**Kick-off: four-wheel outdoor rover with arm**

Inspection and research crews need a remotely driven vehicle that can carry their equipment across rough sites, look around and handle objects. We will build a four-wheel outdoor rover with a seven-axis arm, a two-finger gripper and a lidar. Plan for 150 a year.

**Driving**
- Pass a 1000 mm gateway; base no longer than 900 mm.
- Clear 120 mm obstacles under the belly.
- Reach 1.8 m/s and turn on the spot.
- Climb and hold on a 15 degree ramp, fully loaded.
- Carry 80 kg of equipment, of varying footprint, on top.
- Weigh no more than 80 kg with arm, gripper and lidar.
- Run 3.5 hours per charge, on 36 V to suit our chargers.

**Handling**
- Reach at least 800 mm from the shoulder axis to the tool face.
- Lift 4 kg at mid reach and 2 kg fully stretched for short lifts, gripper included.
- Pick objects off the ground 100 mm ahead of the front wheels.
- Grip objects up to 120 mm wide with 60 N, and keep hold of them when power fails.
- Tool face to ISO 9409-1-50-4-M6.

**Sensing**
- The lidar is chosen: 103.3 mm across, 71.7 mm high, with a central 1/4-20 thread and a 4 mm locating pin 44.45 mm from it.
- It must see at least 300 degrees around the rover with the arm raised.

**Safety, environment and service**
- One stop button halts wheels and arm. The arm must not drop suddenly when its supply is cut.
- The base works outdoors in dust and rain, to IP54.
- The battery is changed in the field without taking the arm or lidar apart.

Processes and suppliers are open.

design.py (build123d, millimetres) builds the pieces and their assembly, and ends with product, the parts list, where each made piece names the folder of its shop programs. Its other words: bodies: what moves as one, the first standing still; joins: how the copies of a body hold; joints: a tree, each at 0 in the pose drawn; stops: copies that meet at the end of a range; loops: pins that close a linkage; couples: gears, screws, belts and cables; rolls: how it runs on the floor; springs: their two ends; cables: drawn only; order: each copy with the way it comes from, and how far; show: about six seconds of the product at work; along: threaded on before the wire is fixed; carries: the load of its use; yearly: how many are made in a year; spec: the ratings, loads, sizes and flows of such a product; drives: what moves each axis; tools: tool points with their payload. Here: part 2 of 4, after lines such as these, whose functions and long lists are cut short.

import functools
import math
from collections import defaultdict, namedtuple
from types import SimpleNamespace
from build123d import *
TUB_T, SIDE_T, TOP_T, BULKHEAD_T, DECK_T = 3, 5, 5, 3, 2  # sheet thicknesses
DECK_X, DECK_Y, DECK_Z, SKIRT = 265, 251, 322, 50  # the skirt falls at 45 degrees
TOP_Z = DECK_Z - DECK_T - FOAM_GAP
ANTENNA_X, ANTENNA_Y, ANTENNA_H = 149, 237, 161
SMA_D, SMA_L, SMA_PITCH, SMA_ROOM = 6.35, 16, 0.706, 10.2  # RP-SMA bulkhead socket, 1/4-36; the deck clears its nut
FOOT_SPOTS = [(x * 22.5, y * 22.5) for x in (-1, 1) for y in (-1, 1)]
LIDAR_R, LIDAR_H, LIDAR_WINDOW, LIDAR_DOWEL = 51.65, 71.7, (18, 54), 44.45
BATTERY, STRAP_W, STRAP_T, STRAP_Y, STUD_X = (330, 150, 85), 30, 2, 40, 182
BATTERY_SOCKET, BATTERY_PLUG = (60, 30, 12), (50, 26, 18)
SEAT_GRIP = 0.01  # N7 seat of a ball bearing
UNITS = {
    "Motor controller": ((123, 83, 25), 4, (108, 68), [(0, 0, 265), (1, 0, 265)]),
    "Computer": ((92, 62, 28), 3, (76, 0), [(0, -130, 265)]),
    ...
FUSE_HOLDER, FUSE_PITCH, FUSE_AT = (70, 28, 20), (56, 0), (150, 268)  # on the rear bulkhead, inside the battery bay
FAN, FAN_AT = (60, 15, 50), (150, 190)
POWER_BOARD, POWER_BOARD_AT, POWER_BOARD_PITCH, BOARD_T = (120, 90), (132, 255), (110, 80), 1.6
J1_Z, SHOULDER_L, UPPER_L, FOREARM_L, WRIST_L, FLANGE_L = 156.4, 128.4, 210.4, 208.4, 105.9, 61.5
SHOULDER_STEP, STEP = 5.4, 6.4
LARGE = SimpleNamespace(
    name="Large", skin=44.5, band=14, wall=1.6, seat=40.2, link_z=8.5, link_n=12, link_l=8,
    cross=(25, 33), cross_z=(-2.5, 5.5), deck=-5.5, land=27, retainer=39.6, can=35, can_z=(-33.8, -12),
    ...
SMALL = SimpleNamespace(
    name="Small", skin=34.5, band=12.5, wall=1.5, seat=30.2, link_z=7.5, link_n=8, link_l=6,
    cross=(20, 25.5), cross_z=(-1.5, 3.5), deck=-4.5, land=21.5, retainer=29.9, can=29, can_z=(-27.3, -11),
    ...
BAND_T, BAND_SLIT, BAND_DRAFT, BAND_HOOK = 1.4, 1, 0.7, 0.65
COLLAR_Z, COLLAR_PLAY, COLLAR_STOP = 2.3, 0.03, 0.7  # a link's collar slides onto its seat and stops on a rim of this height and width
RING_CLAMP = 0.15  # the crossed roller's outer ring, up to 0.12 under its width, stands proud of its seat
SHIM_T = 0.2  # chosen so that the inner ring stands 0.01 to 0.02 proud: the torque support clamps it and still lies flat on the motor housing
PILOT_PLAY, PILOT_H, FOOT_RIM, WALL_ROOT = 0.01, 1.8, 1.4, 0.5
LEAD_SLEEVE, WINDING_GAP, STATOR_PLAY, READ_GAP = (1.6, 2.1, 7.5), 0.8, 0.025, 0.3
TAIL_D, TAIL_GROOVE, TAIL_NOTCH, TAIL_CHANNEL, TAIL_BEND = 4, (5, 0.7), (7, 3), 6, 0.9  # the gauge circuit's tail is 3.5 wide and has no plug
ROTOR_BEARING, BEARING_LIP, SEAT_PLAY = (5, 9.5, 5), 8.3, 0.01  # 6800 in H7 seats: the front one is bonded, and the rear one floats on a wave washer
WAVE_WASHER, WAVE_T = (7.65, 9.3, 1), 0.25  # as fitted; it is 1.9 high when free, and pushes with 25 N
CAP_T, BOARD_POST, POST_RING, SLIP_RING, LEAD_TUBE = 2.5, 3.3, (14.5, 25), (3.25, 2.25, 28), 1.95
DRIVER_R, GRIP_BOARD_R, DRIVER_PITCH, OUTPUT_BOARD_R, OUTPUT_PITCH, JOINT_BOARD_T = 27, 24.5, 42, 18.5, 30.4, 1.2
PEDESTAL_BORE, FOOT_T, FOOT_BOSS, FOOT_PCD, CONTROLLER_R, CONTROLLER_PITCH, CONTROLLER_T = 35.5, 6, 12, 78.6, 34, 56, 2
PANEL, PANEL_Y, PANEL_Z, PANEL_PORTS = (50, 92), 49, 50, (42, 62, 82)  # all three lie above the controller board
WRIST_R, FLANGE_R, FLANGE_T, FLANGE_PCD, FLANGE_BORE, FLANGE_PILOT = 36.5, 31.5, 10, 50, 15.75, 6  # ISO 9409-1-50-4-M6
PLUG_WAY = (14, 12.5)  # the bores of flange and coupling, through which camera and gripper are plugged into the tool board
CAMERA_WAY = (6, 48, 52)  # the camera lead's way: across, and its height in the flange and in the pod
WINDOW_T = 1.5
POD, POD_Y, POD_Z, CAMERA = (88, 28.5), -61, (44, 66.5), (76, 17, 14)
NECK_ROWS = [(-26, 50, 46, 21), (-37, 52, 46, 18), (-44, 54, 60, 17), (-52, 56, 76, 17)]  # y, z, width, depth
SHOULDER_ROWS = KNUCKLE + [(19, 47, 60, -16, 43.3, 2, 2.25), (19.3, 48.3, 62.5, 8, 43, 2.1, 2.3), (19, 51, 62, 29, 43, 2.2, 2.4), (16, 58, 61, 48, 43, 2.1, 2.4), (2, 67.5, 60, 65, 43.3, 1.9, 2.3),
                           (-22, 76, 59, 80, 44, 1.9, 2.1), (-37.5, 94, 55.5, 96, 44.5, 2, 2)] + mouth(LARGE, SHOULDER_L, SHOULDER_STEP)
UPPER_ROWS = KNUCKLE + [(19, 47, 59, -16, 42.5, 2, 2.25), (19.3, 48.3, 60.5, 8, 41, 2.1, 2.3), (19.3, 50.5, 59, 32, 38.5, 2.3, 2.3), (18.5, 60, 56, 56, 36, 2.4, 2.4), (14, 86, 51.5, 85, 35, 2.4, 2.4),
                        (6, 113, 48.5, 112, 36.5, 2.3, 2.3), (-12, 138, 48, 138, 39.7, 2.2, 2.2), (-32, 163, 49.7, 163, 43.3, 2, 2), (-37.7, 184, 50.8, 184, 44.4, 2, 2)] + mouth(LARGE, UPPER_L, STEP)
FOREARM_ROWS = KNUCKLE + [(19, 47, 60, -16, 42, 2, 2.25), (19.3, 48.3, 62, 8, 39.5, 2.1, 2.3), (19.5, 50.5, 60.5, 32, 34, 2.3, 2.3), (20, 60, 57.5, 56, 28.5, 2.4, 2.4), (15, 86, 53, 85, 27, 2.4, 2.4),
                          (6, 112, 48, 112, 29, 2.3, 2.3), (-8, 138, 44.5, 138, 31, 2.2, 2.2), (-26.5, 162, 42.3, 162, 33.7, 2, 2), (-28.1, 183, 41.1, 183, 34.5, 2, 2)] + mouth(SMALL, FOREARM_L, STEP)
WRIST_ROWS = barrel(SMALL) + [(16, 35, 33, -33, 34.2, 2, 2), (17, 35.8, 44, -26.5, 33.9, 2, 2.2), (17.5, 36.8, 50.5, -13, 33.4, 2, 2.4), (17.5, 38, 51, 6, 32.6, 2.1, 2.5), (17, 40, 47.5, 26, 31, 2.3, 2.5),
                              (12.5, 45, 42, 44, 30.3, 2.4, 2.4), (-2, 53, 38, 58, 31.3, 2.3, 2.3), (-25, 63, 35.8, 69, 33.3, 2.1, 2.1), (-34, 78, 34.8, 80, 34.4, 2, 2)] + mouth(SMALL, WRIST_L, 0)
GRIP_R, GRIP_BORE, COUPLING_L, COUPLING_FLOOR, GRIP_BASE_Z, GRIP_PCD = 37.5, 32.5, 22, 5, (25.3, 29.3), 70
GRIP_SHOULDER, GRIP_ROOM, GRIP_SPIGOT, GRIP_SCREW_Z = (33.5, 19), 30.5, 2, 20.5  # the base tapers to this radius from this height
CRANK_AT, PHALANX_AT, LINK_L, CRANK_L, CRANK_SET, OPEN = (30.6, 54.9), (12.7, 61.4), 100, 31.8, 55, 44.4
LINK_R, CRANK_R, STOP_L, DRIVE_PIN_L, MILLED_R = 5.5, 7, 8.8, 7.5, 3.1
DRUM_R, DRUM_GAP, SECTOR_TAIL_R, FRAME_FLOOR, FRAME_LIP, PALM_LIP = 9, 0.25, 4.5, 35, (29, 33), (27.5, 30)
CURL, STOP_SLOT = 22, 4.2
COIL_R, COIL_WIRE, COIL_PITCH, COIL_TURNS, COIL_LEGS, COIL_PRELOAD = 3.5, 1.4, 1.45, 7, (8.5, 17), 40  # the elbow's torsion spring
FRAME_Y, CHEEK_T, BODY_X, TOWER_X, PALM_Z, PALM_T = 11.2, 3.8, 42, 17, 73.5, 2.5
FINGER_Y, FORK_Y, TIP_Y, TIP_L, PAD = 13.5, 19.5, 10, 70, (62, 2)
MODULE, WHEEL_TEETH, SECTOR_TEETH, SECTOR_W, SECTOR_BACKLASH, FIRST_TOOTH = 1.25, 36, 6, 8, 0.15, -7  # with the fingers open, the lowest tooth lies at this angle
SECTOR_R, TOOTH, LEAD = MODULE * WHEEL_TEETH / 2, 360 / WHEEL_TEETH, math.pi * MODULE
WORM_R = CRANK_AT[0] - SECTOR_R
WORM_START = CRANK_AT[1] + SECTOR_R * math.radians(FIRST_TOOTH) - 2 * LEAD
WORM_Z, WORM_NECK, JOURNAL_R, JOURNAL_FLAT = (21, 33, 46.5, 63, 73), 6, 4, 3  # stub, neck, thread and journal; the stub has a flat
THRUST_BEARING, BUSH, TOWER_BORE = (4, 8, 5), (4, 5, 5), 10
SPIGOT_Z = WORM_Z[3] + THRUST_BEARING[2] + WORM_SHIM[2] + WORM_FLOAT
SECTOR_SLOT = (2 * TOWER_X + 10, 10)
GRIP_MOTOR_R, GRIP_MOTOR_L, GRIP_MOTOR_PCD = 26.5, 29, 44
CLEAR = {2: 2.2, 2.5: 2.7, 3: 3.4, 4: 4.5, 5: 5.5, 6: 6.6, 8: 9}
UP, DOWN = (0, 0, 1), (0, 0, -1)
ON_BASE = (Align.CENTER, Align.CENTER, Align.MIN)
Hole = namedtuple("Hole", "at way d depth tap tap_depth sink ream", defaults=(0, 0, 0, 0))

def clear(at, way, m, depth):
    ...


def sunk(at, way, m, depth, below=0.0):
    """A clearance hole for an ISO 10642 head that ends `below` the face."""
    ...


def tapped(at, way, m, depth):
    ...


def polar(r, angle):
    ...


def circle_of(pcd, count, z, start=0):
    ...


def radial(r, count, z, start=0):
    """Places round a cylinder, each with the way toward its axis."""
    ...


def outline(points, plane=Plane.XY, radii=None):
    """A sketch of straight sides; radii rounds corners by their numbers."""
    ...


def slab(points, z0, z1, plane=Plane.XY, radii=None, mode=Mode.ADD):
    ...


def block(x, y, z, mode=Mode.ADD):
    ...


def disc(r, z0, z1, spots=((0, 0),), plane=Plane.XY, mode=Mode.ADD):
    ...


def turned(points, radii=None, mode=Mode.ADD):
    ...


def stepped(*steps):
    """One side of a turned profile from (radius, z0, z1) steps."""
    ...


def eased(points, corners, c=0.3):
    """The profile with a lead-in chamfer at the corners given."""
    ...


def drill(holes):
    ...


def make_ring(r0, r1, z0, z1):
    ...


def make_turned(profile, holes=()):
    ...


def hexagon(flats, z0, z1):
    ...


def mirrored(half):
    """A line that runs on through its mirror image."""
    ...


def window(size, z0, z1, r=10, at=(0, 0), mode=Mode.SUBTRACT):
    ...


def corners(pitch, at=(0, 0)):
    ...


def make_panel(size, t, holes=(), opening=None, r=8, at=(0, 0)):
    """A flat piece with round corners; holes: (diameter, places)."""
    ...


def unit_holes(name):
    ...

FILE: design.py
def make_unit(name):
    """A finned case on its mounting face, with a row of terminals along its upper edge."""
    w, h, d = UNITS[name][0]
    with BuildPart() as part:
        window((w, h), 0, d, 3, mode=Mode.ADD)
        if h > 60:
            with Locations((0, -h / 4, d)), GridLocations(8, 0, int(w / 8) - 2, 1):
                Box(4, h / 2, 8, mode=Mode.SUBTRACT)
        with Locations((0, h / 4, d)), GridLocations(12, 0, int(w / 12) - 1, 1):
            Box(8, 8, 1, mode=Mode.SUBTRACT)
        drill(unit_holes(name))
    return part.part


FUSE_HOLES = [tapped((*p, 0), UP, 4, 7) for p in corners(FUSE_PITCH)]


def make_fuse_holder():
    w, h, d = FUSE_HOLDER
    with BuildPart() as part:
        window((w, h), 0, d - 6, 3, mode=Mode.ADD)
        window((w - 28, h - 4), d - 6, d, 3, mode=Mode.ADD)
        drill(FUSE_HOLES)
    return part.part


FAN_HOLES = [tapped((*p, 0), UP, 4, FAN[1]) for p in corners((FAN[2], FAN[2]))]


def make_fan():
    with BuildPart() as part:
        window((FAN[0], FAN[0]), 0, FAN[1], 4, mode=Mode.ADD)
        disc(FAN[0] / 2 - 2, 0, FAN[1], mode=Mode.SUBTRACT)
        disc(13, 1, FAN[1])
        with Locations((0, 0, FAN[1] / 2)), PolarLocations(20, 7):
            Box(17, 14, 1, rotation=(40, 0, 0))
        with Locations((0, 0, FAN[1] - 0.5)), PolarLocations(20, 4):
            Box(FAN[0] / 2 - 12, 2, 1)
        add([make_ring(r, r + 1.2, FAN[1] - 1, FAN[1]) for r in (17, 22.5)])
        drill(FAN_HOLES)
    return part.part


def make_battery():
    with BuildPart() as part:
        Box(*BATTERY, align=ON_BASE)
        fillet(part.edges(), 4)
        with Locations((0, 0, BATTERY[2])):
            Box(*BATTERY_SOCKET, align=ON_BASE)
        with Locations((0, 0, BATTERY[2] + 2)):
            Box(BATTERY_PLUG[0] - 6, BATTERY_PLUG[1] - 6, BATTERY_SOCKET[2], align=ON_BASE, mode=Mode.SUBTRACT)
    return part.part


def make_battery_plug():
    with BuildPart() as part:
        window(BATTERY_PLUG[:2], 0, BATTERY_PLUG[2], 3, mode=Mode.ADD)
        window((BATTERY_PLUG[0] - 6, BATTERY_PLUG[1] - 6), 3 - BATTERY_SOCKET[2], 0, 1, mode=Mode.ADD)
    return part.part


def make_grommet(hole, bore, wall, lip):
    r = hole / 2
    return make_turned([(bore / 2, -lip), *stepped((r + lip / 2, -lip, 0), (r, 0, wall), (r + lip, wall, wall + lip)), (bore / 2, wall + lip)])


def make_stop_button():
    return make_turned([(0, -42), *stepped((10, -42, -14), (11, -14, 0), (15, 0, 5), (9, 5, 16)), (20, 16), (20, 22), (14, 27), (0, 28)])


def make_main_switch():
    with BuildPart() as part:
        turned([(0, -42), *stepped((10, -42, -14), (11, -14, 0), (16, 0, 5), (12, 5, 10)), (0, 10)])
        window((7, 30), 10, 24, 3, mode=Mode.ADD)
    return part.part


def make_socket(thread, flange):
    return make_turned([(0, -14), *stepped((thread / 2, -14, 0), (flange / 2, 0, 3)), *stepped((thread / 2 - 2, 3, -4)), (0, -4)])


def make_angled_plug(thread=12):
    with BuildPart() as part:
        disc(thread / 2 - 2, -4, 3)
        window((thread + 3,) * 2, 3, 30, 3, mode=Mode.ADD)
        disc(6.5, -22, 0, [(0, 22.5)], Plane.YZ)
        disc(7.5, -34, -22, [(0, 22.5)], Plane.YZ)
    return part.part


def make_antenna():
    socket = TOP_Z - TOP_T + SMA_L - DECK_Z + 1
    return make_turned([(0, socket), (SMA_D / 2, socket), (SMA_D / 2, 0), (7, 0), (7, 9), (5.5, 11), (5.5, 56), (4.6, 58), (4.4, ANTENNA_H - 4), (3, ANTENNA_H - 1), (0, ANTENNA_H)])


def make_antenna_socket():
    with BuildPart() as part:
        hexagon(11, -2.5, 0)
        disc(SMA_D / 2, 0, SMA_L)
        disc(2.5, -10, -2.5)
    return part.part


def make_lidar_base():
    with BuildPart() as part:
        turned([(0, 0), (LIDAR_R, 0), (LIDAR_R, LIDAR_WINDOW[0]), *stepped((14, LIDAR_WINDOW[0], LIDAR_WINDOW[0] + 1), (6, LIDAR_WINDOW[0] + 1, 40), (9, 40, 42)), (0, 42)], {1: 1.5, 2: 1})
        disc(3.175, 0, 8, mode=Mode.SUBTRACT)
        disc(2, -3, 0, [(0, LIDAR_DOWEL)])
    return part.part


def make_lidar_cap():
    return make_turned(eased([(0, LIDAR_WINDOW[1]), (LIDAR_R, LIDAR_WINDOW[1]), (LIDAR_R, LIDAR_H), (0, LIDAR_H)], (1, 2), 1))


def make_lidar_rotor():
    low = LIDAR_WINDOW[0] + 1
    with BuildPart() as part:
        turned([(6.03, low), (45, low), (45, 52), (9.03, 52), (9.03, 39.95), (6.03, 39.95)])
        disc(11, 36, 46, [(-13, 36), (13, 36)], Plane.XZ, Mode.SUBTRACT)
    return part.part


def make_camera_screw():
    with BuildPart() as part:
        turned([(0, -11.1), *stepped((3.175, -11.1, 0), (4.75, 0, 6.35)), (0, 6.35)])
        slab([polar(2.75, 60 * k) for k in range(6)], 3, 7, mode=Mode.SUBTRACT)
    return part.part


def make_power_board():
    return make_panel(POWER_BOARD, BOARD_T, [(3.2, corners(POWER_BOARD_PITCH))], r=2)


# ------------------------------------------------------------------ actuators
def collar_r(a):
    return a.skin - BAND_T


def cap_z(a):
    """The motor cap's outer face, and the face that carries the driver board."""
    return a.can_z[0] - CAP_T, a.can_z[0] - CAP_T - BOARD_POST


def channel_z(a):
    """The axis of the straight channel that takes the gauge circuit's tail out of the motor housing; it sinks the tail into the web, clear of the winding."""
    return a.web - 1.7


def rear_bearing_z(a):
    return a.can_z[0] - 0.2


def link_threads(a, side):
    return [tapped(*s, 3, a.link_l - 1.8) for s in radial(a.seat, a.link_n, side * a.link_z, 180 / a.link_n)]


def link_screws(a, side):
    return [sunk(*s, 3, collar_r(a) - a.seat + 1, 0.15) for s in radial(collar_r(a), a.link_n, side * a.link_z, 180 / a.link_n)]


def pitch_screws(a, side, toward, length):
    """A short link overhangs its pitch collar, so the two screws on that side (toward: along y) are left out; no driver would reach them."""
    return [h for h in link_screws(a, side) if length > SHOULDER_L or h.way[1] * toward > -0.9]


def tie_spots(a, z):
    return circle_of(a.tie_pcd, a.tie_n, z)


def support_spots(a, z):
    return circle_of(a.support_pcd, a.support_n, z, 90 + 180 / a.support_n)


def cap_spots(a, z):
    return circle_of(a.cap_pcd, 3, z)


def motor_housing_profile(a):
    """Its boss centres the torque support, and is turned with the seats of both bearings."""
    shoulder, top, rim = a.cross_z[0] - SHIM_T, a.cross_z[1], a.deck - COLLAR_STOP
    outside = stepped((a.can, *a.can_z), (a.seat, a.can_z[1], rim), (a.seat + COLLAR_STOP, rim, a.deck), (a.land, a.deck, shoulder), (a.cross[0] + 0.005, shoulder, top),
                      (a.support[0] - PILOT_PLAY, top, top + PILOT_H))
    seat = a.front_bearing + ROTOR_BEARING[2]
    inside = stepped((BEARING_LIP, top + PILOT_H, seat), (ROTOR_BEARING[1] + SEAT_PLAY, seat, a.web), (a.stator[1] - a.rim + WINDING_GAP, a.web, a.stack[1]), (a.stator[1] + STATOR_PLAY, a.stack[1], a.can_z[0]))
    return eased(outside + inside, (0, 2, 7, 9, 11, 15, 19))


def motor_housing_holes(a):
    top = a.cross_z[1]
    return (link_threads(a, -1) + [tapped(p, DOWN, 3, 6.5) for p in support_spots(a, top)] + [tapped(p, UP, a.cap_m, 5) for p in cap_spots(a, a.can_z[0])]
            + [Hole((0, a.way, top), DOWN, TAIL_D, top - a.web + 0.5, sink=TAIL_D + 0.6)])


def motor_cap_profile(a):
    back, post = cap_z(a)
    seat, top, pilot = rear_bearing_z(a) - WAVE_WASHER[2], rear_bearing_z(a) + ROTOR_BEARING[2], a.can_z[0] + PILOT_H  # the pilot ends 1 short of the winding
    outside = stepped((POST_RING[1], post, back), (a.can, back, a.can_z[0]), (a.stator[1] + STATOR_PLAY - PILOT_PLAY, a.can_z[0], pilot), (11.5, pilot, top))
    return eased(outside + stepped((ROTOR_BEARING[1] + SEAT_PLAY, top, seat), (BEARING_LIP, seat, back), (POST_RING[0], back, post)), (2, 5, 8))


def motor_cap_holes(a):
    (back, post), through = cap_z(a), BOARD_POST + CAP_T + PILOT_H + 1
    return ([clear(p, UP, a.cap_m, CAP_T + 1) for p in cap_spots(a, back)] + [tapped(p, UP, 2, through) for p in circle_of(DRIVER_PITCH, 2, post)]
            + [Hole((0, -a.lead, post), UP, 2 * LEAD_SLEEVE[1], through)])


def clip_groove(a):  # DIN 471
    return a.hub[0] - 0.2, a.spline_z[1], a.spline_z[1] + a.clip + 0.1


def rotor_shaft_profile(a):
    r, rear, low = ROTOR_BEARING[0] + 0.005, rear_bearing_z(a) + ROTOR_BEARING[2], cap_z(a)[1] + 0.8
    seat, groove = a.hub[0] + 0.015, clip_groove(a)  # s6 in the wave generator's H7 bore, between a shoulder and a circlip
    top = groove[2] + 1.2
    outside = stepped((r, low, rear), (6.2, rear, a.stack[0]), (a.rotor - 0.015, *a.stack), (a.rotor + 1.5, a.stack[1], a.stack[1] + 1.2), (6.2, a.stack[1] + 1.2, a.front_bearing),
                      (r, a.front_bearing, a.hub[2]), (seat, a.hub[2], groove[1]), groove, (seat, groove[2], top))
    deep = low + SLIP_RING[2]
    return eased(outside + stepped((2.75, top, deep), (3.75, deep, low)), (0, 4, 11, 17), 0.2)


def retainer_profile(a):
    low, top, bore = a.deck + 0.5, a.cross_z[0], a.land + 1.3
    relief = max(bore + 0.8, a.cross[0] + 0.6 * (a.cross[1] - a.cross[0]))
    return eased(stepped((a.retainer, low, top), (relief, top, top - 0.3), (bore, top - 0.3, low)), (5,))


def retainer_holes(a):
    return [tapped(p, DOWN, a.tie_m, 4) for p in tie_spots(a, a.cross_z[0])]


def output_ring_profile(a):
    top, pilot = a.ring_z
    under, low = BAND_HOOK + 0.15, a.cross_z[0] + RING_CLAMP
    outside = stepped((a.retainer, low, under), (collar_r(a) - 0.1, under, COLLAR_Z), (a.seat, COLLAR_Z, top), (a.ring[1] - PILOT_PLAY, top, pilot))
    points = outside + stepped((a.flange + 0.4, pilot, a.code[2]), (a.ring[0], a.code[2], a.cross_z[1]), (a.cross[1] - SEAT_GRIP, a.cross_z[1], low))
    return eased(points, (5, 7, len(points) - 1))


def output_ring_holes(a):
    through = [h._replace(depth=a.seat - a.ring[0] + 1) for h in link_threads(a, 1)]
    return through + [clear(p, UP, a.tie_m, a.ring_z[0] - a.cross_z[0] + 1) for p in tie_spots(a, a.cross_z[0] + RING_CLAMP)]


def gauge_r(a):
    """The outside of the torque support's thin wall."""
    return a.support[1] + 0.8


def torque_support_profile(a):
    """Its lower bore sits on the motor housing's boss, and its upper one takes the circular spline's spigot."""
    low, top, wall = a.cross_z[1], a.spline_z[0], gauge_r(a)
    foot = stepped((wall, low, a.flange_z)) if a is LARGE else stepped((a.land, low, low + FOOT_RIM), (wall, low + FOOT_RIM, a.flange_z))
    outside, deep = foot + stepped((a.flange, a.flange_z, top)), top - a.spigot[1] - 0.3
    bore = stepped((a.spigot[0], top, deep), (a.support[1], deep, a.floor)) if a is LARGE else stepped((a.spigot[0], top, a.floor))
    points = eased(outside + bore + stepped((a.support[0], a.floor, low)), (len(outside + bore) - 1,), WALL_ROOT)
    return eased(points, (0, len(outside) - 1, len(outside), len(points) - 1))


def spline_spots(a, z):
    return circle_of(a.spline_pcd, 6, z)


def torque_support_holes(a):
    return [clear(p, DOWN, 3, 3.5) for p in support_spots(a, a.floor)] + [tapped(p, DOWN, 3, a.spline_z[0] - a.flange_z + 1.2) for p in spline_spots(a, a.spline_z[0])]


def output_cup_profile(a):
    bore, roof, shoulder, top = a.cup
    inner, outer, corner, crown = a.dome
    outside = stepped((a.seat, a.ring_z[0], a.tie_z), (shoulder, a.tie_z, top), (outer, top, corner), (crown, corner, a.end))
    spline = a.spline_z[1] + 0.3
    inside = stepped((SLIP_RING[1] + 0.05, a.end, a.face), (a.boss[1] + 0.02, a.face, a.face - 0.5), (inner, a.face - 0.5, roof), (bore, roof, spline), (a.ring[1], spline, a.ring_z[0]))
    return eased(outside + inside, (1, 5, 7, 17))


def boss_spots(a, z):
    return circle_of(a.boss_pcd, a.boss_n, z, 180 / a.boss_n)


def output_cup_holes(a):
    thick = a.end - a.face
    return ([clear(p, DOWN, a.tie_m, a.tie_z - a.ring_z[0] + 1) for p in tie_spots(a, a.tie_z)] + [tapped(p, DOWN, 4, thick + 1.5) for p in boss_spots(a, a.end)]
            + [tapped(p, DOWN, 2, thick + 1.5) for p in circle_of(OUTPUT_PITCH, 2, a.end)])


def make_motor_housing(a):
    with BuildPart() as part:
        turned(motor_housing_profile(a))
        disc(TAIL_CHANNEL / 2, -a.skin, -a.way, [(0, channel_z(a))], Plane.XZ, Mode.SUBTRACT)
        drill(motor_housing_holes(a))
    return part.part


def make_motor_cap(a):
    return make_turned(motor_cap_profile(a), motor_cap_holes(a))


def make_rotor_shaft(a):
    return make_turned(rotor_shaft_profile(a))


def make_retainer(a):
    return make_turned(retainer_profile(a), retainer_holes(a))


def make_output_ring(a):
    return make_turned(output_ring_profile(a), output_ring_holes(a))


def notch_y(a):
    return gauge_r(a) + 0.05 + TAIL_NOTCH[1] / 2


def make_torque_support(a):
    with BuildPart() as part:
        turned(torque_support_profile(a))
        with BuildSketch(Plane.XY.offset(a.cross_z[1])):  # the gauge circuit's tail runs in under the foot
            SlotCenterPoint((0, (a.way + a.spline) / 2), (0, a.way), TAIL_GROOVE[0])
        extrude(amount=TAIL_GROOVE[1], mode=Mode.SUBTRACT)
        if a is SMALL:  # and comes down to it through a notch in the foot's rim
            with BuildSketch(Plane.XY.offset(a.cross_z[1])), Locations((0, notch_y(a))):
                SlotOverall(*TAIL_NOTCH)
            extrude(amount=FOOT_RIM + 0.2, mode=Mode.SUBTRACT)
        drill(torque_support_holes(a))
    return part.part


def make_output_cup(a):
    return make_turned(output_cup_profile(a), output_cup_holes(a))


def make_stator(a):
    (r0, r1), (z0, z1) = a.stator, a.stack
    with BuildPart() as part:
        turned(stepped((r1 - a.rim, z0 - a.winding, z0), (r1, z0, z1), (r1 - a.rim, z1, z1 + a.winding), (r0 + 0.5, z1 + a.winding, z1), (r0, z1, z0), (r0 + 0.5, z0, z0 - a.winding)))
        with Locations((0, 0, (z0 + z1) / 2)), PolarLocations(r0, 18, 90):
            Box(3.6, 2.2, z1 - z0 + 2 * a.winding, mode=Mode.SUBTRACT)
    return part.part


def make_rotor(a):
    return make_ring(a.rotor, a.stator[0] - 0.6, *a.stack)


def make_cross_ring(a, outer):
    """A ring of the crossed roller bearing; the rollers count with the inner one."""
    (r0, r1), (z0, z1) = a.cross, a.cross_z
    r, z, v = (r0 + r1) / 2, (z0 + z1) / 2, (z1 - z0) / 4
    race = [(r, z0), (r, z - v), (r + v, z), (r, z + v), (r, z1)]
    return make_turned([(r1, z1), (r1, z0), *[(u + 0.02, w) for u, w in race]] if outer else [(r0, z1), (r0, z0), *race])


def make_shim(a):
    return make_ring(a.cross[0] + 0.05, a.land, a.cross_z[0] - SHIM_T, a.cross_z[0])


def make_wave_washer():
    """Three waves."""
    inner, outer, high = WAVE_WASHER
    rise = (high - WAVE_T) / 2
    rims = [Edge.make_spline([(*polar(r, t), rise + polar(rise, 3 * t)[0]) for t in range(0, 360, 10)], periodic=True) for r in (inner, outer)]
    with BuildPart() as part:
        extrude(Face.make_surface_from_curves(*rims), WAVE_T, dir=UP)
    return part.part


def make_circular_spline(a):
    with BuildPart() as part:
        add(make_ring(a.pitch + 0.1, a.spline, *a.spline_z))
        add(make_ring(a.pitch + 0.1, a.spigot[0] - PILOT_PLAY, a.spline_z[0] - a.spigot[1], a.spline_z[0]))
        disc(1.75, *a.spline_z, circle_of(a.spline_pcd, 12 if a is LARGE else 6, 0), mode=Mode.SUBTRACT)
    return part.part


def make_flexspline(a):
    bore, boss, thick = a.boss
    with BuildPart() as part:
        turned(stepped((a.pitch, a.spline_z[0], a.face - 1.5), (boss, a.face - 1.5, a.face), (bore, a.face, a.face - thick), (boss, a.face - thick, a.face - 2), (a.pitch - 0.5, a.face - 2, a.spline_z[0])))
        disc(CLEAR[4] / 2, a.face - thick, a.face, boss_spots(a, 0), mode=Mode.SUBTRACT)
    return part.part


def make_wave_generator(a):
    (bore, hub, low), (z0, z1) = a.hub, a.spline_z
    return make_turned(stepped((hub, low, z0 + 0.5), (a.pitch - 0.55, z0 + 0.5, z1), (bore, z1, low)))


def make_gauge_circuit(a):
    """Flexible circuit, wrapped round the support's thin wall and bonded: four strain gauges, and the read head that faces the joint encoder ring."""
    r, z0, z1, t = gauge_r(a) + 0.02, a.floor - 0.3, a.flange_z - 0.2, 0.25
    with BuildPart() as part:
        add(make_ring(r, r + t, z0, z1))
        with Locations((0, 0, (z0 + z1) / 2)), PolarLocations(r + t, 4, 45):
            Box(0.3, 3.5, 2.2)
        block((r + t / 2, a.code[0] - READ_GAP), (-1.5, 1.5), (max(z0, a.code[1]), a.code[2]))
        block((-r - 1, -r + 1), (-1, 1), (z0, z1), Mode.SUBTRACT)
    return part.part


def make_slip_ring_case(a):
    z = cap_z(a)[1] - JOINT_BOARD_T
    r, tube, length = SLIP_RING
    return make_turned([(0, z - 1.2), *stepped((6, z - 1.2, z), (r, z, z + length), (tube + 0.03, z + length, z + 2)), (0, z + 2)])


def make_slip_ring_rotor(a):
    return make_ring(LEAD_TUBE, SLIP_RING[1], cap_z(a)[1] - JOINT_BOARD_T + 2, a.end)


def make_round_board(r, pitch, bore, t=JOINT_BOARD_T, hole=2.2):
    with BuildPart() as part:
        disc(r, 0, t)
        disc(hole / 2, 0, t, circle_of(pitch, 2, 0), mode=Mode.SUBTRACT)
        if bore:
            disc(bore / 2, 0, t, mode=Mode.SUBTRACT)
    return part.part


def make_driver_board():
    with BuildPart() as part:
        add(make_round_board(DRIVER_R, DRIVER_PITCH, 2 * SLIP_RING[0] + 0.1))
        window((2 * LEAD_SLEEVE[1], 2 * (DRIVER_R - SMALL.lead + LEAD_SLEEVE[1])), 0, JOINT_BOARD_T, 1.5, (0, DRIVER_R))  # the motor leads come up through this notch
    return part.part


def make_gripper_board():
    return make_round_board(GRIP_BOARD_R, DRIVER_PITCH, 0)


def make_output_board():
    return make_round_board(OUTPUT_BOARD_R, OUTPUT_PITCH, 2 * SLIP_RING[1])


def make_tool_board():
    return make_round_board(OUTPUT_BOARD_R, OUTPUT_PITCH, 2 * SLIP_RING[1])


def make_controller_board():
    return make_round_board(CONTROLLER_R, CONTROLLER_PITCH, 14, CONTROLLER_T, 3.2)


def make_band(a):
    """A slit ring, sprung over the joint: it grips the output link's collar and hooks under the output ring's flange."""
    r, low, top = collar_r(a), 0.5 - a.band, a.band - 0.3
    lean = lambda z: abs(z) * math.tan(math.radians(BAND_DRAFT))
    inside = lambda z: r - 0.04 + lean(z) - lean(COLLAR_Z)
    slit = [(BAND_SLIT / 2 + lean(z), z) for z in (low, 0, top)]
    with BuildPart() as part:
        turned([*[(a.skin - lean(z), z) for z in (low, 0, top)], (inside(top), top), (inside(BAND_HOOK), BAND_HOOK), (r - 0.55, BAND_HOOK), (r - 0.6, 0), (r + 0.15, 0), (r + 0.15 + lean(low), low)])
        slab(mirrored(slit), -a.skin, 0, Plane.XZ, mode=Mode.SUBTRACT)
    return part.part


# ------------------------------------------------------------------ links
def even(rows, count):
    """Rows at even steps, on curves that pass through the given ones and never overshoot them."""
    steps = [(math.dist(a[:2], b[:2]) + math.dist(a[2:4], b[2:4])) / 2 for a, b in zip(rows, rows[1:])]
    rates = [[(v - u) / h for u, v in zip(a, b)] for a, b, h in zip(rows, rows[1:], steps)]
    slopes = [rates[0], *([2 * p * q / (p + q) if p * q > 0 else 0 for p, q in zip(a, b)] for a, b in zip(rates, rates[1:])), rates[-1]]
    out = []
    for i in range(count):
        s, k = i * sum(steps) / (count - 1), 0
        while k < len(steps) - 1 and s > steps[k]:
            s, k = s - steps[k], k + 1
        t, h = s / steps[k], steps[k]
        out.append([(1 + 2 * t) * (1 - t) ** 2 * a + t * (1 - t) ** 2 * h * p + t * t * (3 - 2 * t) * b + t * t * (t - 1) * h * q for a, b, p, q in zip(rows[k], rows[k + 1], slopes[k], slopes[k + 1])])
    return out


def link_body(rows, wall=0.0, count=34, around=20):
    """The skin of a link, lofted through sections that fan round from its barrel to its roll joint; with wall, the room inside."""
    net = []
    for y0, z0, y1, z1, half, inner, outer in even(rows, count):
        net.append([])
        for k in range(around):
            c, s = polar(1, 360 * k / around)
            n = outer if c > 0 else inner
            full = (abs(c) ** n + abs(s) ** n) ** (-1 / n)
            f = (1 + full * c) / 2
            net[-1].append(Vector(half * full * s, y0 + f * (y1 - y0), z0 + f * (z1 - z0)))
    wires = []
    for i, ring in enumerate(net):
        middle, points = sum(ring, Vector()) / around, []
        for k, p in enumerate(ring):
            normal = (ring[(k + 1) % around] - ring[k - 1]).cross(net[i + 1][k] - net[i - 1][k]) if 0 < i < count - 1 else middle - p
            points.append(p + normal.normalized() * wall)
        halves = []
        for k in (0, around // 2):
            run = [points[(k + j) % around] for j in range(-1, around // 2 + 2)]
            ways = [(run[2] - run[0]) * 0.508 + (run[2] - run[1]) / 500, (run[-1] - run[-3]) * 0.508]  # the halves meet in a faint seam
            halves.append(Edge.make_spline(run[1:-1], ways, parameters=list(range(around // 2 + 1)), scale=False))
        wires.append(Wire(halves))
    return Solid.make_loft(wires)


def collar_bore(a, end):
    """The bore that takes an actuator, from its far end to its mouth, with a step for the motor housing's rim."""
    r, step = a.seat + COLLAR_PLAY, COLLAR_STOP - a.deck
    return stepped((r, end, step), (r + COLLAR_STOP + 0.1, step, COLLAR_Z))

def collar_profile(a, stock=0.0):
    """The end of a link, which lies under the band and is screwed to the actuator; with stock, as it is cast."""
    inner, outer, root = a.seat + COLLAR_PLAY - stock, collar_r(a) + stock, a.skin - a.wall / 2
    bore = [(inner, a.band + 1.5 - stock), (inner, COLLAR_Z - stock)] if stock else collar_bore(a, a.band + 1.5)
    return [(outer, COLLAR_Z - stock), (outer, a.band), (root, a.band), (root, a.band + 2.5), (a.skin - a.wall - 0.5, a.band + 3.5), *bore]


def collar_places(length, step):
    return Rot(-90, 0, 0), Pos(0, step, length) * Rot(180, 0, 0)


def collar_screws(pitch, roll, length):
    return pitch_screws(pitch, 1, -1, length), link_screws(roll, 1)


def make_link(rows, pitch, roll, length, step):
    with BuildPart() as part:
        add(link_body(rows))
        add(link_body(rows, pitch.wall), mode=Mode.SUBTRACT)
        for a, place, screws in zip((pitch, roll), collar_places(length, step), collar_screws(pitch, roll, length)):
            add(place * make_turned(collar_profile(a), screws))
    return part.part


SHOULDER = (SHOULDER_ROWS, LARGE, LARGE, SHOULDER_L, SHOULDER_STEP)
UPPER_ARM = (UPPER_ROWS, LARGE, LARGE, UPPER_L, STEP)
FOREARM = (FOREARM_ROWS, LARGE, SMALL, FOREARM_L, STEP)
WRIST = (WRIST_ROWS, SMALL, SMALL, WRIST_L, 0)


def make_shoulder_shell():
    return make_link(*SHOULDER)


def make_upper_arm_shell():
    return make_link(*UPPER_ARM)


def make_forearm_shell():
    return make_link(*FOREARM)


def make_wrist_shell():
    return make_link(*WRIST)


TOOL_PIN = polar(FLANGE_PCD / 2, 135)
FLANGE_HOLES = ([tapped(p, DOWN, 6, FLANGE_T + 2) for p in circle_of(FLANGE_PCD, 4, FLANGE_L)] + [Hole((*TOOL_PIN, FLANGE_L), DOWN, 5.8, FLANGE_T + 2, ream=6.01)]  # 6 H7
                + link_screws(SMALL, 1) + [Hole((0, -FLANGE_R, CAMERA_WAY[1]), (0, 1, 0), CAMERA_WAY[0], 3)])


def pod_outline(size, z):
    with BuildSketch(Plane.XY.offset(z)) as sketch:
        with Locations((0, POD_Y)):
            SlotOverall(*size)
    return sketch.sketch


def make_camera_shell():
    """A sleeve on the tool flange that carries the camera's pod; its mouth leaves the flange's pilot free."""
    a, front, pilot = SMALL, POD_Z[1], FLANGE_L - FLANGE_PILOT
    way = Vector(0, POD_Y + 7 + a.seat, CAMERA_WAY[2] - CAMERA_WAY[1])
    with BuildPart() as part:
        extrude(pod_outline(POD, POD_Z[0]), front - POD_Z[0])
        fillet(part.edges().sort_by(Axis.Z)[:4], 8)
        for y, z, width, depth in NECK_ROWS:
            with BuildSketch(Plane.XZ.offset(-y)):
                with Locations((0, z)):
                    SlotOverall(width, depth)
        loft()
        turned([(0, a.band), (a.skin, a.band), (a.skin, 30), (WRIST_R, 38), (WRIST_R, FLANGE_L), (0, FLANGE_L)], {2: 20, 3: 20})
        turned([(0, a.band), *stepped((FLANGE_R + 0.2, a.band, pilot), (a.skin, pilot, FLANGE_L)), (0, FLANGE_L)], mode=Mode.SUBTRACT)
        extrude(pod_outline((POD[0] - 2.8, POD[1] - 2.8), front), -WINDOW_T, mode=Mode.SUBTRACT)
        extrude(pod_outline((CAMERA[0] + 1, CAMERA[1] + 1), front), -CAMERA[2] - 4, mode=Mode.SUBTRACT)
        disc(CAMERA_WAY[0] / 2, 0, way.length, plane=Plane((0, -a.seat, CAMERA_WAY[1]), z_dir=way), mode=Mode.SUBTRACT)
    return part.part


def make_camera_window():
    with BuildPart() as part:
        extrude(pod_outline((POD[0] - 3.2, POD[1] - 3.2), 0), WINDOW_T)
    return part.part


def make_camera():
    low = POD_Z[1] - CAMERA[2] - 4
    with BuildPart() as part:
        extrude(pod_outline(CAMERA[:2], low), CAMERA[2])
        disc(4, low, low + CAMERA[2] + 1.5, [(x, POD_Y) for x in (-27, -8, 10, 27)])
    return part.part


def flange_profile():
    """A cup that is screwed to the last actuator. ISO 9409-1-50-4-M6: pilots of 63 h8 and 31.5 H7."""
    a, pilot, back = SMALL, FLANGE_L - FLANGE_PILOT, FLANGE_L - FLANGE_T
    outside = stepped((collar_r(a), COLLAR_Z, a.band), (FLANGE_R - 0.01, a.band, FLANGE_L))
    return eased(outside + stepped((FLANGE_BORE, FLANGE_L, pilot), (PLUG_WAY[0], pilot, back), (a.seat + COLLAR_PLAY, back, COLLAR_Z)), (3, 4, 9), 0.5)


def make_tool_flange():
    return make_turned(flange_profile(), FLANGE_HOLES)


PANEL_SCREWS = [sunk((x, PANEL_Y, z), (0, -1, 0), 3, 9) for x, z in corners((24, 76), (0, PANEL_Z))]
PEDESTAL_HOLES = ([h._replace(at=(*h.at[:2], J1_Z + h.at[2])) for h in link_screws(LARGE, -1)] + [tapped(p, UP, 4, 9) for p in circle_of(FOOT_PCD, 6, FOOT_T)]
                  + [tapped((h.at[0], LARGE.skin, h.at[2]), h.way, 3, 13) for h in PANEL_SCREWS] + [Hole((0, LARGE.skin, z), (0, -1, 0), 17, 11) for z in PANEL_PORTS])
RESISTORS = {"Brake resistor": (0, -21, FOOT_BOSS), "Stop resistor": (0, 21, FOOT_BOSS)}
FOOT_SCREWS = [sunk(p, UP, 4, FOOT_T + 1) for p in circle_of(FOOT_PCD, 6, 0)]
FOOT_HOLES = FOOT_SCREWS + [tapped((*p, 0), UP, 6, FOOT_BOSS + 2) for p in FOOT_SPOTS] + [tapped(p, DOWN, 3, 7) for p in circle_of(CONTROLLER_PITCH, 2, FOOT_BOSS) + list(RESISTORS.values())]


def pedestal_profile():
    a = LARGE
    outside = stepped((a.skin, FOOT_T, J1_Z - a.band), (collar_r(a), J1_Z - a.band, J1_Z - COLLAR_Z))
    bore = [(r, J1_Z - z) for r, z in collar_bore(a, J1_Z - 22)[::-1]]
    return eased(outside + bore + stepped((PEDESTAL_BORE, 22, FOOT_T)), (4, 9), 0.5)


def foot_profile():
    return eased(stepped((LARGE.skin, 0, FOOT_T), (PEDESTAL_BORE - 0.03, FOOT_T, FOOT_BOSS), (10, FOOT_BOSS, 0)), (3, 4, 5), 0.5)


def make_pedestal():
    return make_turned(pedestal_profile(), PEDESTAL_HOLES)


def make_pedestal_foot():
    return make_turned(foot_profile(), FOOT_HOLES)


def make_connector_panel():
    with BuildPart() as part:
        with BuildSketch(Plane.XZ.offset(-PANEL_Y)):
            with Locations((0, PANEL_Z)):
                RectangleRounded(*PANEL, 6)
        extrude(amount=20)
        fillet(part.faces().sort_by(Axis.Y)[-1].edges(), 2)
        disc(LARGE.skin, 0, J1_Z, mode=Mode.SUBTRACT)
        for r, y in ((6.1, PANEL_Y), (8.5, PANEL_Y - 4)):
            disc(r, -y, 0, [(0, z) for z in PANEL_PORTS], Plane.XZ, Mode.SUBTRACT)
        drill(PANEL_SCREWS)
    return part.part


def make_power_resistor():  # TO-220
    with BuildPart() as part:
        block((-3.2, 12), (-5.2, 5.2), (0, 3.2))
        disc(1.8, 0, 3.2, mode=Mode.SUBTRACT)
    return part.part


def make_spacer(m, length):
    """A hexagon standoff, male at its foot and tapped at its head."""
    with BuildPart() as part:
        hexagon(m + 2, 0, length)
        disc(m / 2, -m - 1, 0)
        disc(m / 2, length - 5, length, mode=Mode.SUBTRACT)
    return part.part


# ------------------------------------------------------------------ gripper
GRIP_SPOTS = [polar(GRIP_PCD / 2, t) for t in (55, 125, 235, 305)]
COUPLING_SCREWS = [clear(p, DOWN, 6, COUPLING_FLOOR + 1) for p in circle_of(FLANGE_PCD, 4, COUPLING_FLOOR - COUPLING_L)]
COUPLING_POSTS = [tapped(p, DOWN, 2, COUPLING_FLOOR + 1) for p in circle_of(DRIVER_PITCH, 2, COUPLING_FLOOR - COUPLING_L, 45)]
GRIP_PIN = polar(GRIP_PCD / 2, 90)
COUPLING_HOLES = (COUPLING_SCREWS + COUPLING_POSTS + [tapped((*p, 0), DOWN, 2.5, 7) for p in GRIP_SPOTS]
                  + [Hole((*TOOL_PIN, -COUPLING_L), UP, 5.8, COUPLING_FLOOR + 2, ream=5.98), Hole((*GRIP_PIN, 0), DOWN, 1.85, 5.5, ream=1.98)])
GRIP_BASE_SCREWS = [clear((*p, GRIP_SCREW_Z), DOWN, 2.5, GRIP_SCREW_Z + 1) for p in GRIP_SPOTS]
CHEEK_FOOT, CHEEK_FOOT_SPOTS = (22, 22.5, 36.3), [polar(GRIP_MOTOR_PCD / 2, t) for t in (60, 120, 240, 300)]
GRIP_BASE_HOLES = GRIP_BASE_SCREWS + [clear((*p, GRIP_BASE_Z[1]), DOWN, 3, 5) for p in CHEEK_FOOT_SPOTS] + [Hole((*GRIP_PIN, 0), UP, 1.85, 5.5, ream=2.03)]
CHEEK_Y = FRAME_Y + CHEEK_T
TOWER_SCREWS, PALM_SPOTS = corners((26, 0), (0, 48)), corners((24, 16))


def coupling_profile():
    outside = stepped((FLANGE_BORE - 0.02, -COUPLING_L - 3, -COUPLING_L), (GRIP_R, -COUPLING_L, 0))
    return eased(outside + stepped((GRIP_BORE, 0, COUPLING_FLOOR - COUPLING_L), (PLUG_WAY[1], COUPLING_FLOOR - COUPLING_L, -COUPLING_L - 3)), (0, 2, 3, 4), 0.5)


def gripper_base_profile():
    roof, top = GRIP_BASE_Z
    outside = stepped((GRIP_BORE - 0.02, -GRIP_SPIGOT, 0), (GRIP_R, 0, GRIP_SHOULDER[1])) + [(GRIP_SHOULDER[0], top)]
    return eased(outside + stepped((TOWER_BORE, top, roof), (GRIP_ROOM, roof, -GRIP_SPIGOT)), (0, 2, 6), 0.5)


def make_coupling():
    return make_turned(coupling_profile(), COUPLING_HOLES)


def make_gripper_base():
    with BuildPart() as part:
        turned(gripper_base_profile())
        disc(2.5, GRIP_SCREW_Z, GRIP_BASE_Z[1], GRIP_SPOTS, mode=Mode.SUBTRACT)
        drill(GRIP_BASE_HOLES)
    return part.part


def pivot(x, y, z, depth, fit):
    """A reamed hole along -y for a 4 mm dowel, which is pressed in (3.98) or runs (4.03)."""
    return Hole((x, y, z), (0, -1, 0), 3.8, depth + 2, ream=fit)


PRESS, RUN = 3.98, 4.03
FRAME_HOLES = ([pivot(s * PHALANX_AT[0], FRAME_Y, PHALANX_AT[1], 2 * FRAME_Y, PRESS) for s in (-1, 1)] + [tapped((x, FRAME_Y, z), (0, -1, 0), 3, 2 * FRAME_Y + 1) for x, z in TOWER_SCREWS]
               + [tapped((*p, PALM_Z), DOWN, 2.5, 7) for p in PALM_SPOTS])


def frame_outline():
    lip = CRANK_AT[1] - DRUM_R - DRUM_GAP
    right = [(BODY_X, GRIP_BASE_Z[1]), (BODY_X, lip - 2), (FRAME_LIP[1], lip), (FRAME_LIP[0], lip), (FRAME_LIP[0], FRAME_FLOOR), (TOWER_X, FRAME_FLOOR), (TOWER_X, PALM_Z)]
    return outline(mirrored(right), Plane.XZ, dict.fromkeys((4, 5, 8, 9), MILLED_R))


def make_gripper_frame():
    """A tower that is bored for the worm and slotted for the sectors; it holds their grease."""
    with BuildPart() as part:
        extrude(frame_outline(), FRAME_Y, both=True)
        disc(TOWER_BORE, 0, PALM_Z, mode=Mode.SUBTRACT)
        with BuildSketch(Plane.XY.offset(FRAME_FLOOR)):
            SlotOverall(*SECTOR_SLOT)
        extrude(amount=PALM_Z, mode=Mode.SUBTRACT)
        drill(FRAME_HOLES)
    return part.part


CHEEK_SCREWS = [sunk((x, CHEEK_Y, z), (0, -1, 0), 3, CHEEK_T + 1) for x, z in TOWER_SCREWS]
CHEEK_HOLES = CHEEK_SCREWS + [pivot(s * x, CHEEK_Y, z, CHEEK_T, fit) for s in (-1, 1) for (x, z), fit in ((CRANK_AT, PRESS), (PHALANX_AT, RUN))]
CHEEK_FOOT_HOLES = [clear((*p, CHEEK_FOOT[2]), DOWN, 3, CHEEK_FOOT[2] - GRIP_BASE_Z[1] + 1) for p in CHEEK_FOOT_SPOTS if p[1] > 0]


def make_gripper_cheek():
    low = GRIP_BASE_Z[1]
    right = [(BODY_X, low), (BODY_X + 2, 45), (BODY_X + 2, 64), (TOWER_X, PALM_Z + PALM_T)]
    foot = [(CHEEK_FOOT[0], low), (CHEEK_FOOT[0] - 4, CHEEK_FOOT[2])]
    with BuildPart() as part:
        slab(mirrored(right), -CHEEK_Y, -FRAME_Y, Plane.XZ, {2: 10, 3: 6, 4: 6, 5: 10})
        slab(mirrored(foot), -CHEEK_FOOT[1], -CHEEK_Y, Plane.XZ, {1: 6, 2: 6})
        drill(CHEEK_HOLES + CHEEK_FOOT_HOLES)
    return part.part


PALM_Y = FRAME_Y - 0.1
PALM_HOLES = [clear((*p, PALM_Z + PALM_T), DOWN, 2.5, PALM_T + 1) for p in PALM_SPOTS]


def palm_outline():
    """A roof over the tower, with a wing that falls between the cheeks to each crank's drum."""
    top, lip = PALM_Z + PALM_T, CRANK_AT[1] + DRUM_R + DRUM_GAP
    right = [(TOWER_X + 1.5, PALM_Z), (PALM_LIP[0], lip), (PALM_LIP[1], lip), (PALM_LIP[1], top - 6), (TOWER_X, top)]
    return outline(mirrored(right), Plane.XZ, {0: MILLED_R, 3: 2, 4: 6, 5: 6, 6: 2, 9: MILLED_R})


def spigot_profile():
    """The palm's spigot closes the tower's bore, holds the worm's bush and takes its thrust."""
    return eased(stepped((TOWER_BORE - 0.02, SPIGOT_Z, PALM_Z), (BUSH[1] - SEAT_GRIP, PALM_Z, SPIGOT_Z)), (0, 3))


def make_palm():
    with BuildPart() as part:
        extrude(palm_outline(), PALM_Y, both=True)
        turned(spigot_profile())
        drill(PALM_HOLES)
    return part.part


# Each finger link lies along its own z, with its first pivot on the y axis.
def link_bar(r, length, shape, radius):
    """A bar of the shape given, as seen from x, with its ends rounded over."""
    slab([(-r, -r), (r, -r), (r, length + r), (-r, length + r)], -FORK_Y, FORK_Y, Plane.XZ, dict.fromkeys(range(4), radius))
    extrude(shape, r, both=True, mode=Mode.INTERSECT)


def forked(right, forks, radii=None):
    """A link seen from x: its right edge, mirrored, less the gaps (half width, open end, closed end) between its cheeks."""
    shape = outline(mirrored(right), Plane.YZ, radii)
    return shape - [outline([(-half, z0), (half, z0), (half, z1), (-half, z1)], Plane.YZ, {2: 3.2, 3: 3.2}) for half, z0, z1 in forks]


CRANK_Y = FRAME_Y - 0.2
CRANK_HOLES = [pivot(0, CRANK_Y, z, 2 * CRANK_Y, fit) for z, fit in ((0, RUN), (DRIVE_PIN_L, PRESS), (CRANK_L - STOP_L, PRESS), (CRANK_L, RUN))]
ELBOW = Vector(CRANK_L * math.sin(math.radians(CRANK_SET)), 0, CRANK_L * math.cos(math.radians(CRANK_SET)))
OUTER_L = (Vector(0, 0, LINK_L) - ELBOW).length
OUTER_LEAN = math.degrees(math.atan2(ELBOW.X, LINK_L - ELBOW.Z))
STOP_ANGLE, OUTER_FORK = 270 - CRANK_SET - OUTER_LEAN, 13  # where the crank's stop pin lies, seen from the outer link, while the pads are parallel
# The spring is wound from the leg that bears on the stop pin to the one that stands in a hole of the outer link.
COIL_START = STOP_ANGLE + math.degrees(math.asin((COIL_R + 2 + COIL_WIRE / 2) / STOP_L)) - 90
COIL_ANGLE = 360 * COIL_TURNS + COIL_START - 180
COIL_Y = COIL_PITCH * COIL_ANGLE / 720
OUTER_HOLES = [pivot(0, FINGER_Y, z, 2 * FINGER_Y, PRESS) for z in (0, OUTER_L)] + [Hole((1.25 - COIL_R - COIL_WIRE / 2, COIL_Y, OUTER_FORK), UP, 2.5, COIL_LEGS[1] - OUTER_FORK + 1)]
PHALANX_HOLES = [pivot(0, FORK_Y, 0, 2 * FORK_Y, RUN), pivot(0, FINGER_Y, LINK_L, 2 * FINGER_Y, PRESS)]
TIP_BACK = (CRANK_AT[0] - PHALANX_AT[0], CRANK_AT[1] - PHALANX_AT[1])
TIP_HOLES = [pivot(x, TIP_Y, z, 2 * TIP_Y, RUN) for x, z in ((0, 0), TIP_BACK)]


CRANK_END, LINK_END = 6, 5


def crank_shape():
    return forked([(CRANK_Y + 5, -DRUM_R - 4), (CRANK_Y + 5, CRANK_L + CRANK_R + 4)], [(SECTOR_W / 2 + 0.1, -15, 15), (COIL_Y + COIL_WIRE / 2 + 0.5, CRANK_L + 15, 18.5)])


def crank_outline():
    with BuildSketch(Plane.XZ) as sketch:
        Rectangle(2 * CRANK_R, CRANK_L + CRANK_R, align=(Align.CENTER, Align.MIN))
        Circle(DRUM_R)
        fillet(sketch.vertices().group_by(Axis.Y)[-2], MILLED_R)
        fillet(sketch.vertices().group_by(Axis.Y)[-1], CRANK_END)
    return sketch.sketch


def make_crank():
    with BuildPart() as part:
        extrude(crank_outline(), CRANK_Y, both=True)
        extrude(crank_shape(), DRUM_R + 1, both=True, mode=Mode.INTERSECT)
        drill(CRANK_HOLES)
    return part.part


def outer_link_shape():
    return forked([(FORK_Y + 5, -15), (FORK_Y + 5, OUTER_L + 12)], [(CRANK_Y + 0.1, -16, OUTER_FORK), (TIP_Y + 0.1, OUTER_L + 13, OUTER_L - 16)])


def stop_slot():
    """The stop pin runs in this slot; one end keeps the pads parallel, and the other ends the curl."""
    past = math.degrees((STOP_SLOT - 4) / 2 / STOP_L)
    with BuildSketch(Plane.XZ) as sketch:
        with BuildLine(mode=Mode.PRIVATE):
            middle = CenterArc((0, 0), STOP_L, STOP_ANGLE + past, CURL - 2 * past)
        SlotArc(middle, STOP_SLOT)
    return sketch.sketch


def make_outer_link():
    ear = [(-LINK_R, 3), polar(STOP_L + 7.5, STOP_ANGLE - 18), polar(STOP_L + 7.5, STOP_ANGLE + CURL + 18), (LINK_R, -3.5)]
    with BuildPart() as part:
        slab([(LINK_R, OUTER_L), (-LINK_R, OUTER_L), *ear], -FINGER_Y, FINGER_Y, Plane.XZ, {2: 5.5, 3: 4.5, 4: 4.5, 5: LINK_R})
        disc(LINK_R, -FINGER_Y, FINGER_Y, [(0, OUTER_L)], Plane.XZ)
        extrude(outer_link_shape(), 20, both=True, mode=Mode.INTERSECT)
        extrude(stop_slot(), FINGER_Y, both=True, mode=Mode.SUBTRACT)
        drill(OUTER_HOLES)
    return part.part


def spring_leg():
    """Where the short leg meets the coil, and the way in which the wire runs there."""
    (x, z), (u, w) = polar(COIL_R, COIL_START), polar(1, COIL_START - 90)
    return Vector(x, -COIL_Y, z), Vector(u, 0, w)


def make_finger_spring():
    """Its coils are drawn as a plain ring."""
    root, way = spring_leg()
    half = COIL_Y + COIL_WIRE / 2
    with BuildPart() as part:
        add(Rot(90, 0, 0) * make_ring(COIL_R - COIL_WIRE / 2 - 0.02, COIL_R + COIL_WIRE / 2 + 0.02, -half - 0.02, half + 0.02))
        disc(COIL_WIRE / 2, -COIL_LEGS[0], 0, plane=Plane(root, z_dir=way))
        disc(COIL_WIRE / 2, 0, COIL_LEGS[1], [(-COIL_R, COIL_Y)])
    return part.part


def phalanx_shape():
    right = [(FORK_Y, -LINK_R), (FORK_Y, 26), (FINGER_Y, 36), (FINGER_Y, LINK_L + LINK_R)]
    return forked(right, [(CHEEK_Y + 0.1, -10, 23), (TIP_Y + 0.1, LINK_L + 10, LINK_L - 16)], {1: 8, 2: 8, 5: 8, 6: 8})


def make_inner_phalanx():
    with BuildPart() as part:
        link_bar(LINK_R, LINK_L, phalanx_shape(), LINK_END)
        drill(PHALANX_HOLES)
    return part.part


def make_fingertip():
    face, (bx, bz) = PAD[1] - PHALANX_AT[0], TIP_BACK
    points = [(face, TIP_L), (face, 6), (-7, -4.5), (bx + 3, bz - 7.5), (bx + 8, bz + 3), (face + 7, 16), (face + 5, TIP_L)]
    with BuildPart() as part:
        slab(points, -TIP_Y, TIP_Y, Plane.XZ, {2: 4, 3: 5, 4: 5, 5: 10, 6: 3})
        drill(TIP_HOLES)
    return part.part


def make_finger_pad():
    return make_panel((PAD[0], 2 * TIP_Y), PAD[1], r=2)


def sector_start(second):
    """The angle of a sector's +x above the line to the worm; the second meets the thread half a turn further on."""
    return FIRST_TOOTH + (second - 1) * TOOTH / 2


def sector_tail(second):
    """The angle at which the crank lies, seen from the sector."""
    return 90 + OPEN + CRANK_SET - sector_start(second)


def sector_shape(second):
    """A fan that begins in the middle of a gap on +x, a hub that fills the slot in the crank's drum, and a tail round the drive pin."""
    tip, span, tail = SECTOR_R + MODULE, SECTOR_TEETH * TOOTH, sector_tail(second)
    lean = math.degrees(math.acos((DRUM_R - SECTOR_TAIL_R) / DRIVE_PIN_L))
    with BuildSketch() as sketch:
        with BuildLine():
            arcs = [CenterArc((0, 0), tip, 0, span), CenterArc((0, 0), DRUM_R, span, tail - lean - span),
                    CenterArc(polar(DRIVE_PIN_L, tail), SECTOR_TAIL_R, tail - lean, 2 * lean), CenterArc((0, 0), DRUM_R, tail + lean, 360 - tail - lean)]
            for a, b in zip(arcs, arcs[1:] + arcs):
                Line(a @ 1, b @ 0)
        make_face()
        fillet([sketch.vertices().sort_by_distance((*polar(DRUM_R, t), 0))[0] for t in (0, span)], MILLED_R)
    return sketch.sketch


def sector_flank(z, side, count=5):
    """One side (1 or -1) of the gap on +x, from the root outward, as the worm's thread generates it in the plane z."""
    slope, lead = math.tan(math.radians(20)), LEAD / math.tau
    deepest, points = math.sqrt((WORM_R + MODULE) ** 2 - z * z) - WORM_R, []
    for k in range(count):
        h = deepest - (deepest + MODULE) * k / (count - 1)  # how far this point of the thread reaches inside the pitch circle
        r = math.hypot(WORM_R + h, z)
        along = lead * math.atan2(z, WORM_R + h) + side * (LEAD / 4 + SECTOR_BACKLASH / 2 - (r - WORM_R) * slope)
        off = h / (lead * z / r ** 2 + side * slope * (WORM_R + h) / r)  # where it touches, beside the line of centres
        points += [(SECTOR_R - h - MODULE / 4, along)] * (k == 0)
        points.append(polar(math.hypot(off, SECTOR_R - h), math.degrees(math.atan2(off, SECTOR_R - h) + (along - off) / SECTOR_R)))
    return points


def sector_holes(second):
    return [Hole((*p, SECTOR_W / 2), DOWN, 3.8, SECTOR_W + 2, ream=RUN) for p in ((0, 0), polar(DRIVE_PIN_L, sector_tail(second)))]


def make_sector(second):
    """Its teeth are throated, and bear on the worm along a line: 360 MPa at the rated grip and 500 at the peak, when one tooth takes it all."""
    with BuildPart(mode=Mode.PRIVATE) as gap:
        for z in (k * (SECTOR_W / 4 + 0.1) for k in range(-2, 3)):
            low, high = sector_flank(z, -1), sector_flank(z, 1)
            with BuildSketch(Plane.XY.offset(z)):
                with BuildLine():
                    Polyline(high[1], high[0], low[0], low[1])
                    Spline(low[1:])
                    Polyline(low[-1], (SECTOR_R + 3 * MODULE, 0), high[-1])
                    Spline(high[:0:-1])
                make_face()
        loft()
    with BuildPart() as part:
        extrude(sector_shape(second), SECTOR_W / 2, both=True)
        add([Rot(0, 0, k * TOOTH) * gap.part for k in range(SECTOR_TEETH + 1)], mode=Mode.SUBTRACT)
        drill(sector_holes(second))
    return part.part


def worm_profile(stock=0.0):
    a, b, c, d, e = WORM_Z
    journal = JOURNAL_R - 0.01 + stock
    return eased([(0, a), *stepped((journal, a, b), (WORM_NECK, b, c), (WORM_R + MODULE, c, d), (journal, d, e)), (0, e)], (1, 8), 0.5 + stock)


def make_worm():
    root, top = WORM_R - 1.25 * MODULE, WORM_R + MODULE + 0.3
    gap = lambda r: LEAD / 4 + (r - WORM_R) * math.tan(math.radians(20))
    start = WORM_START - LEAD
    groove = outline([(root, start - gap(root)), (top, start - gap(top)), (top, start + gap(top)), (root, start + gap(root))], Plane.XZ)
    turn = Solid.sweep(groove.face(), Wire([Edge.make_helix(LEAD, LEAD, WORM_R, (0, 0, start))]), is_frenet=True)
    with BuildPart() as part:
        turned(worm_profile())
        for k in range(1, 7):
            add(Pos(0, 0, k * LEAD) * turn, mode=Mode.SUBTRACT)
        block((-JOURNAL_R, JOURNAL_R), (JOURNAL_FLAT, JOURNAL_R), (WORM_Z[0], WORM_Z[1] - 1), Mode.SUBTRACT)
    return part.part


GRIP_MOTOR_HOLES = [tapped(p, DOWN, 3, 6.5) for p in circle_of(GRIP_MOTOR_PCD, 6, GRIP_BASE_Z[0])]


def make_grip_motor_case():
    face, pilot, floor = GRIP_BASE_Z[0], WORM_Z[1] - 0.7, WORM_Z[0] - 3
    outside = stepped((GRIP_MOTOR_R, face - GRIP_MOTOR_L, face), (TOWER_BORE - 0.02, face, pilot))
    profile = [(0, face - GRIP_MOTOR_L), *outside, *stepped((WORM_NECK + 0.02, pilot, floor + 2), (WORM_NECK + 1.02, floor + 2, floor)), (0, floor)]
    return make_turned(eased(profile, (1, 4), 0.5), GRIP_MOTOR_HOLES)


def make_grip_motor_shaft():
    """Hollow, with a flat in its bore."""
    floor, top = WORM_Z[0] - 3, WORM_Z[1]
    with BuildPart() as part:
        turned([(0, floor), *stepped((WORM_NECK + 1, floor, floor + 2), (WORM_NECK, floor + 2, top), (JOURNAL_R, top, floor + 2)), (0, floor + 2)])
        block((-3, 3), (JOURNAL_FLAT + 0.02, JOURNAL_R + 0.5), (floor + 1, top - 1.5))
    return part.part


def make_thrust_washer(turning):
    """Half of the thrust ball bearing; the balls count with the washer that turns."""
    r0, r1, height = THRUST_BEARING
    return make_ring(r0, r1 - 0.1, 0, height - 1.5) if turning else make_ring(r0 + 0.1, r1, height - 1.5, height)


# ------------------------------------------------------------------ where each copy sits, what holds it, and when it goes in
PLACES, BODIES, JOINS, SCREWS = defaultdict(list), defaultdict(list), [], {}
JOINTS, COUPLES, DRIVES, LOOPS, STOPS, SPRINGS, CABLES = [], [], [], [], [], [], []
PARKED, HOME, FLIP = Rot(0, 0, -90), Location(), Rot(180, 0, 0)
X, Y, MINUS_X, MINUS_Y = (1, 0, 0), (0, 1, 0), (-1, 0, 0), (0, -1, 0)
# Black screws are class 12.9, bright ones stainless A2-70. All carry a pre-applied patch that locks and seals the thread.
NORMS = {"Cap": "ISO4762", "Button": "ISO7380", "Countersunk": "ISO10642", "Set": "ISO4026"}


def spot(frame, p=(0, 0, 0)):
    return [round(v, 4) for v in (PARKED * frame * Pos(*p)).position]


def heading(frame, way=UP):
    return [round(v, 6) for v in ((PARKED * frame * Pos(*way)).position - (PARKED * frame).position).normalized()]


def axes(origin, x_dir, z_dir):
    return Plane(origin, x_dir, z_dir).location


def fit(piece, place, body="hull", **joins):
    """Places one more copy and gives its name; joins: kind=the copy, or copies, that it is joined to."""
    PLACES[piece].append(PARKED * place)
    name = f"{piece}-{len(PLACES[piece])}"
    BODIES[body].append(name)
    JOINS.extend([name, other, kind] for kind, others in joins.items() for other in ([others] if isinstance(others, str) else others))
    return name


def put(names, frame=HOME, way=UP, travel=60):
    return [{"put": [names] if isinstance(names, str) else list(names), "from": heading(frame, way), "travel": travel}]


def thread_in(names, *moves):
    """A way in of several straight moves, given from the place outward."""
    return [{"put": [names] if isinstance(names, str) else list(names), "path": [spot(HOME, move) for move in moves]}]
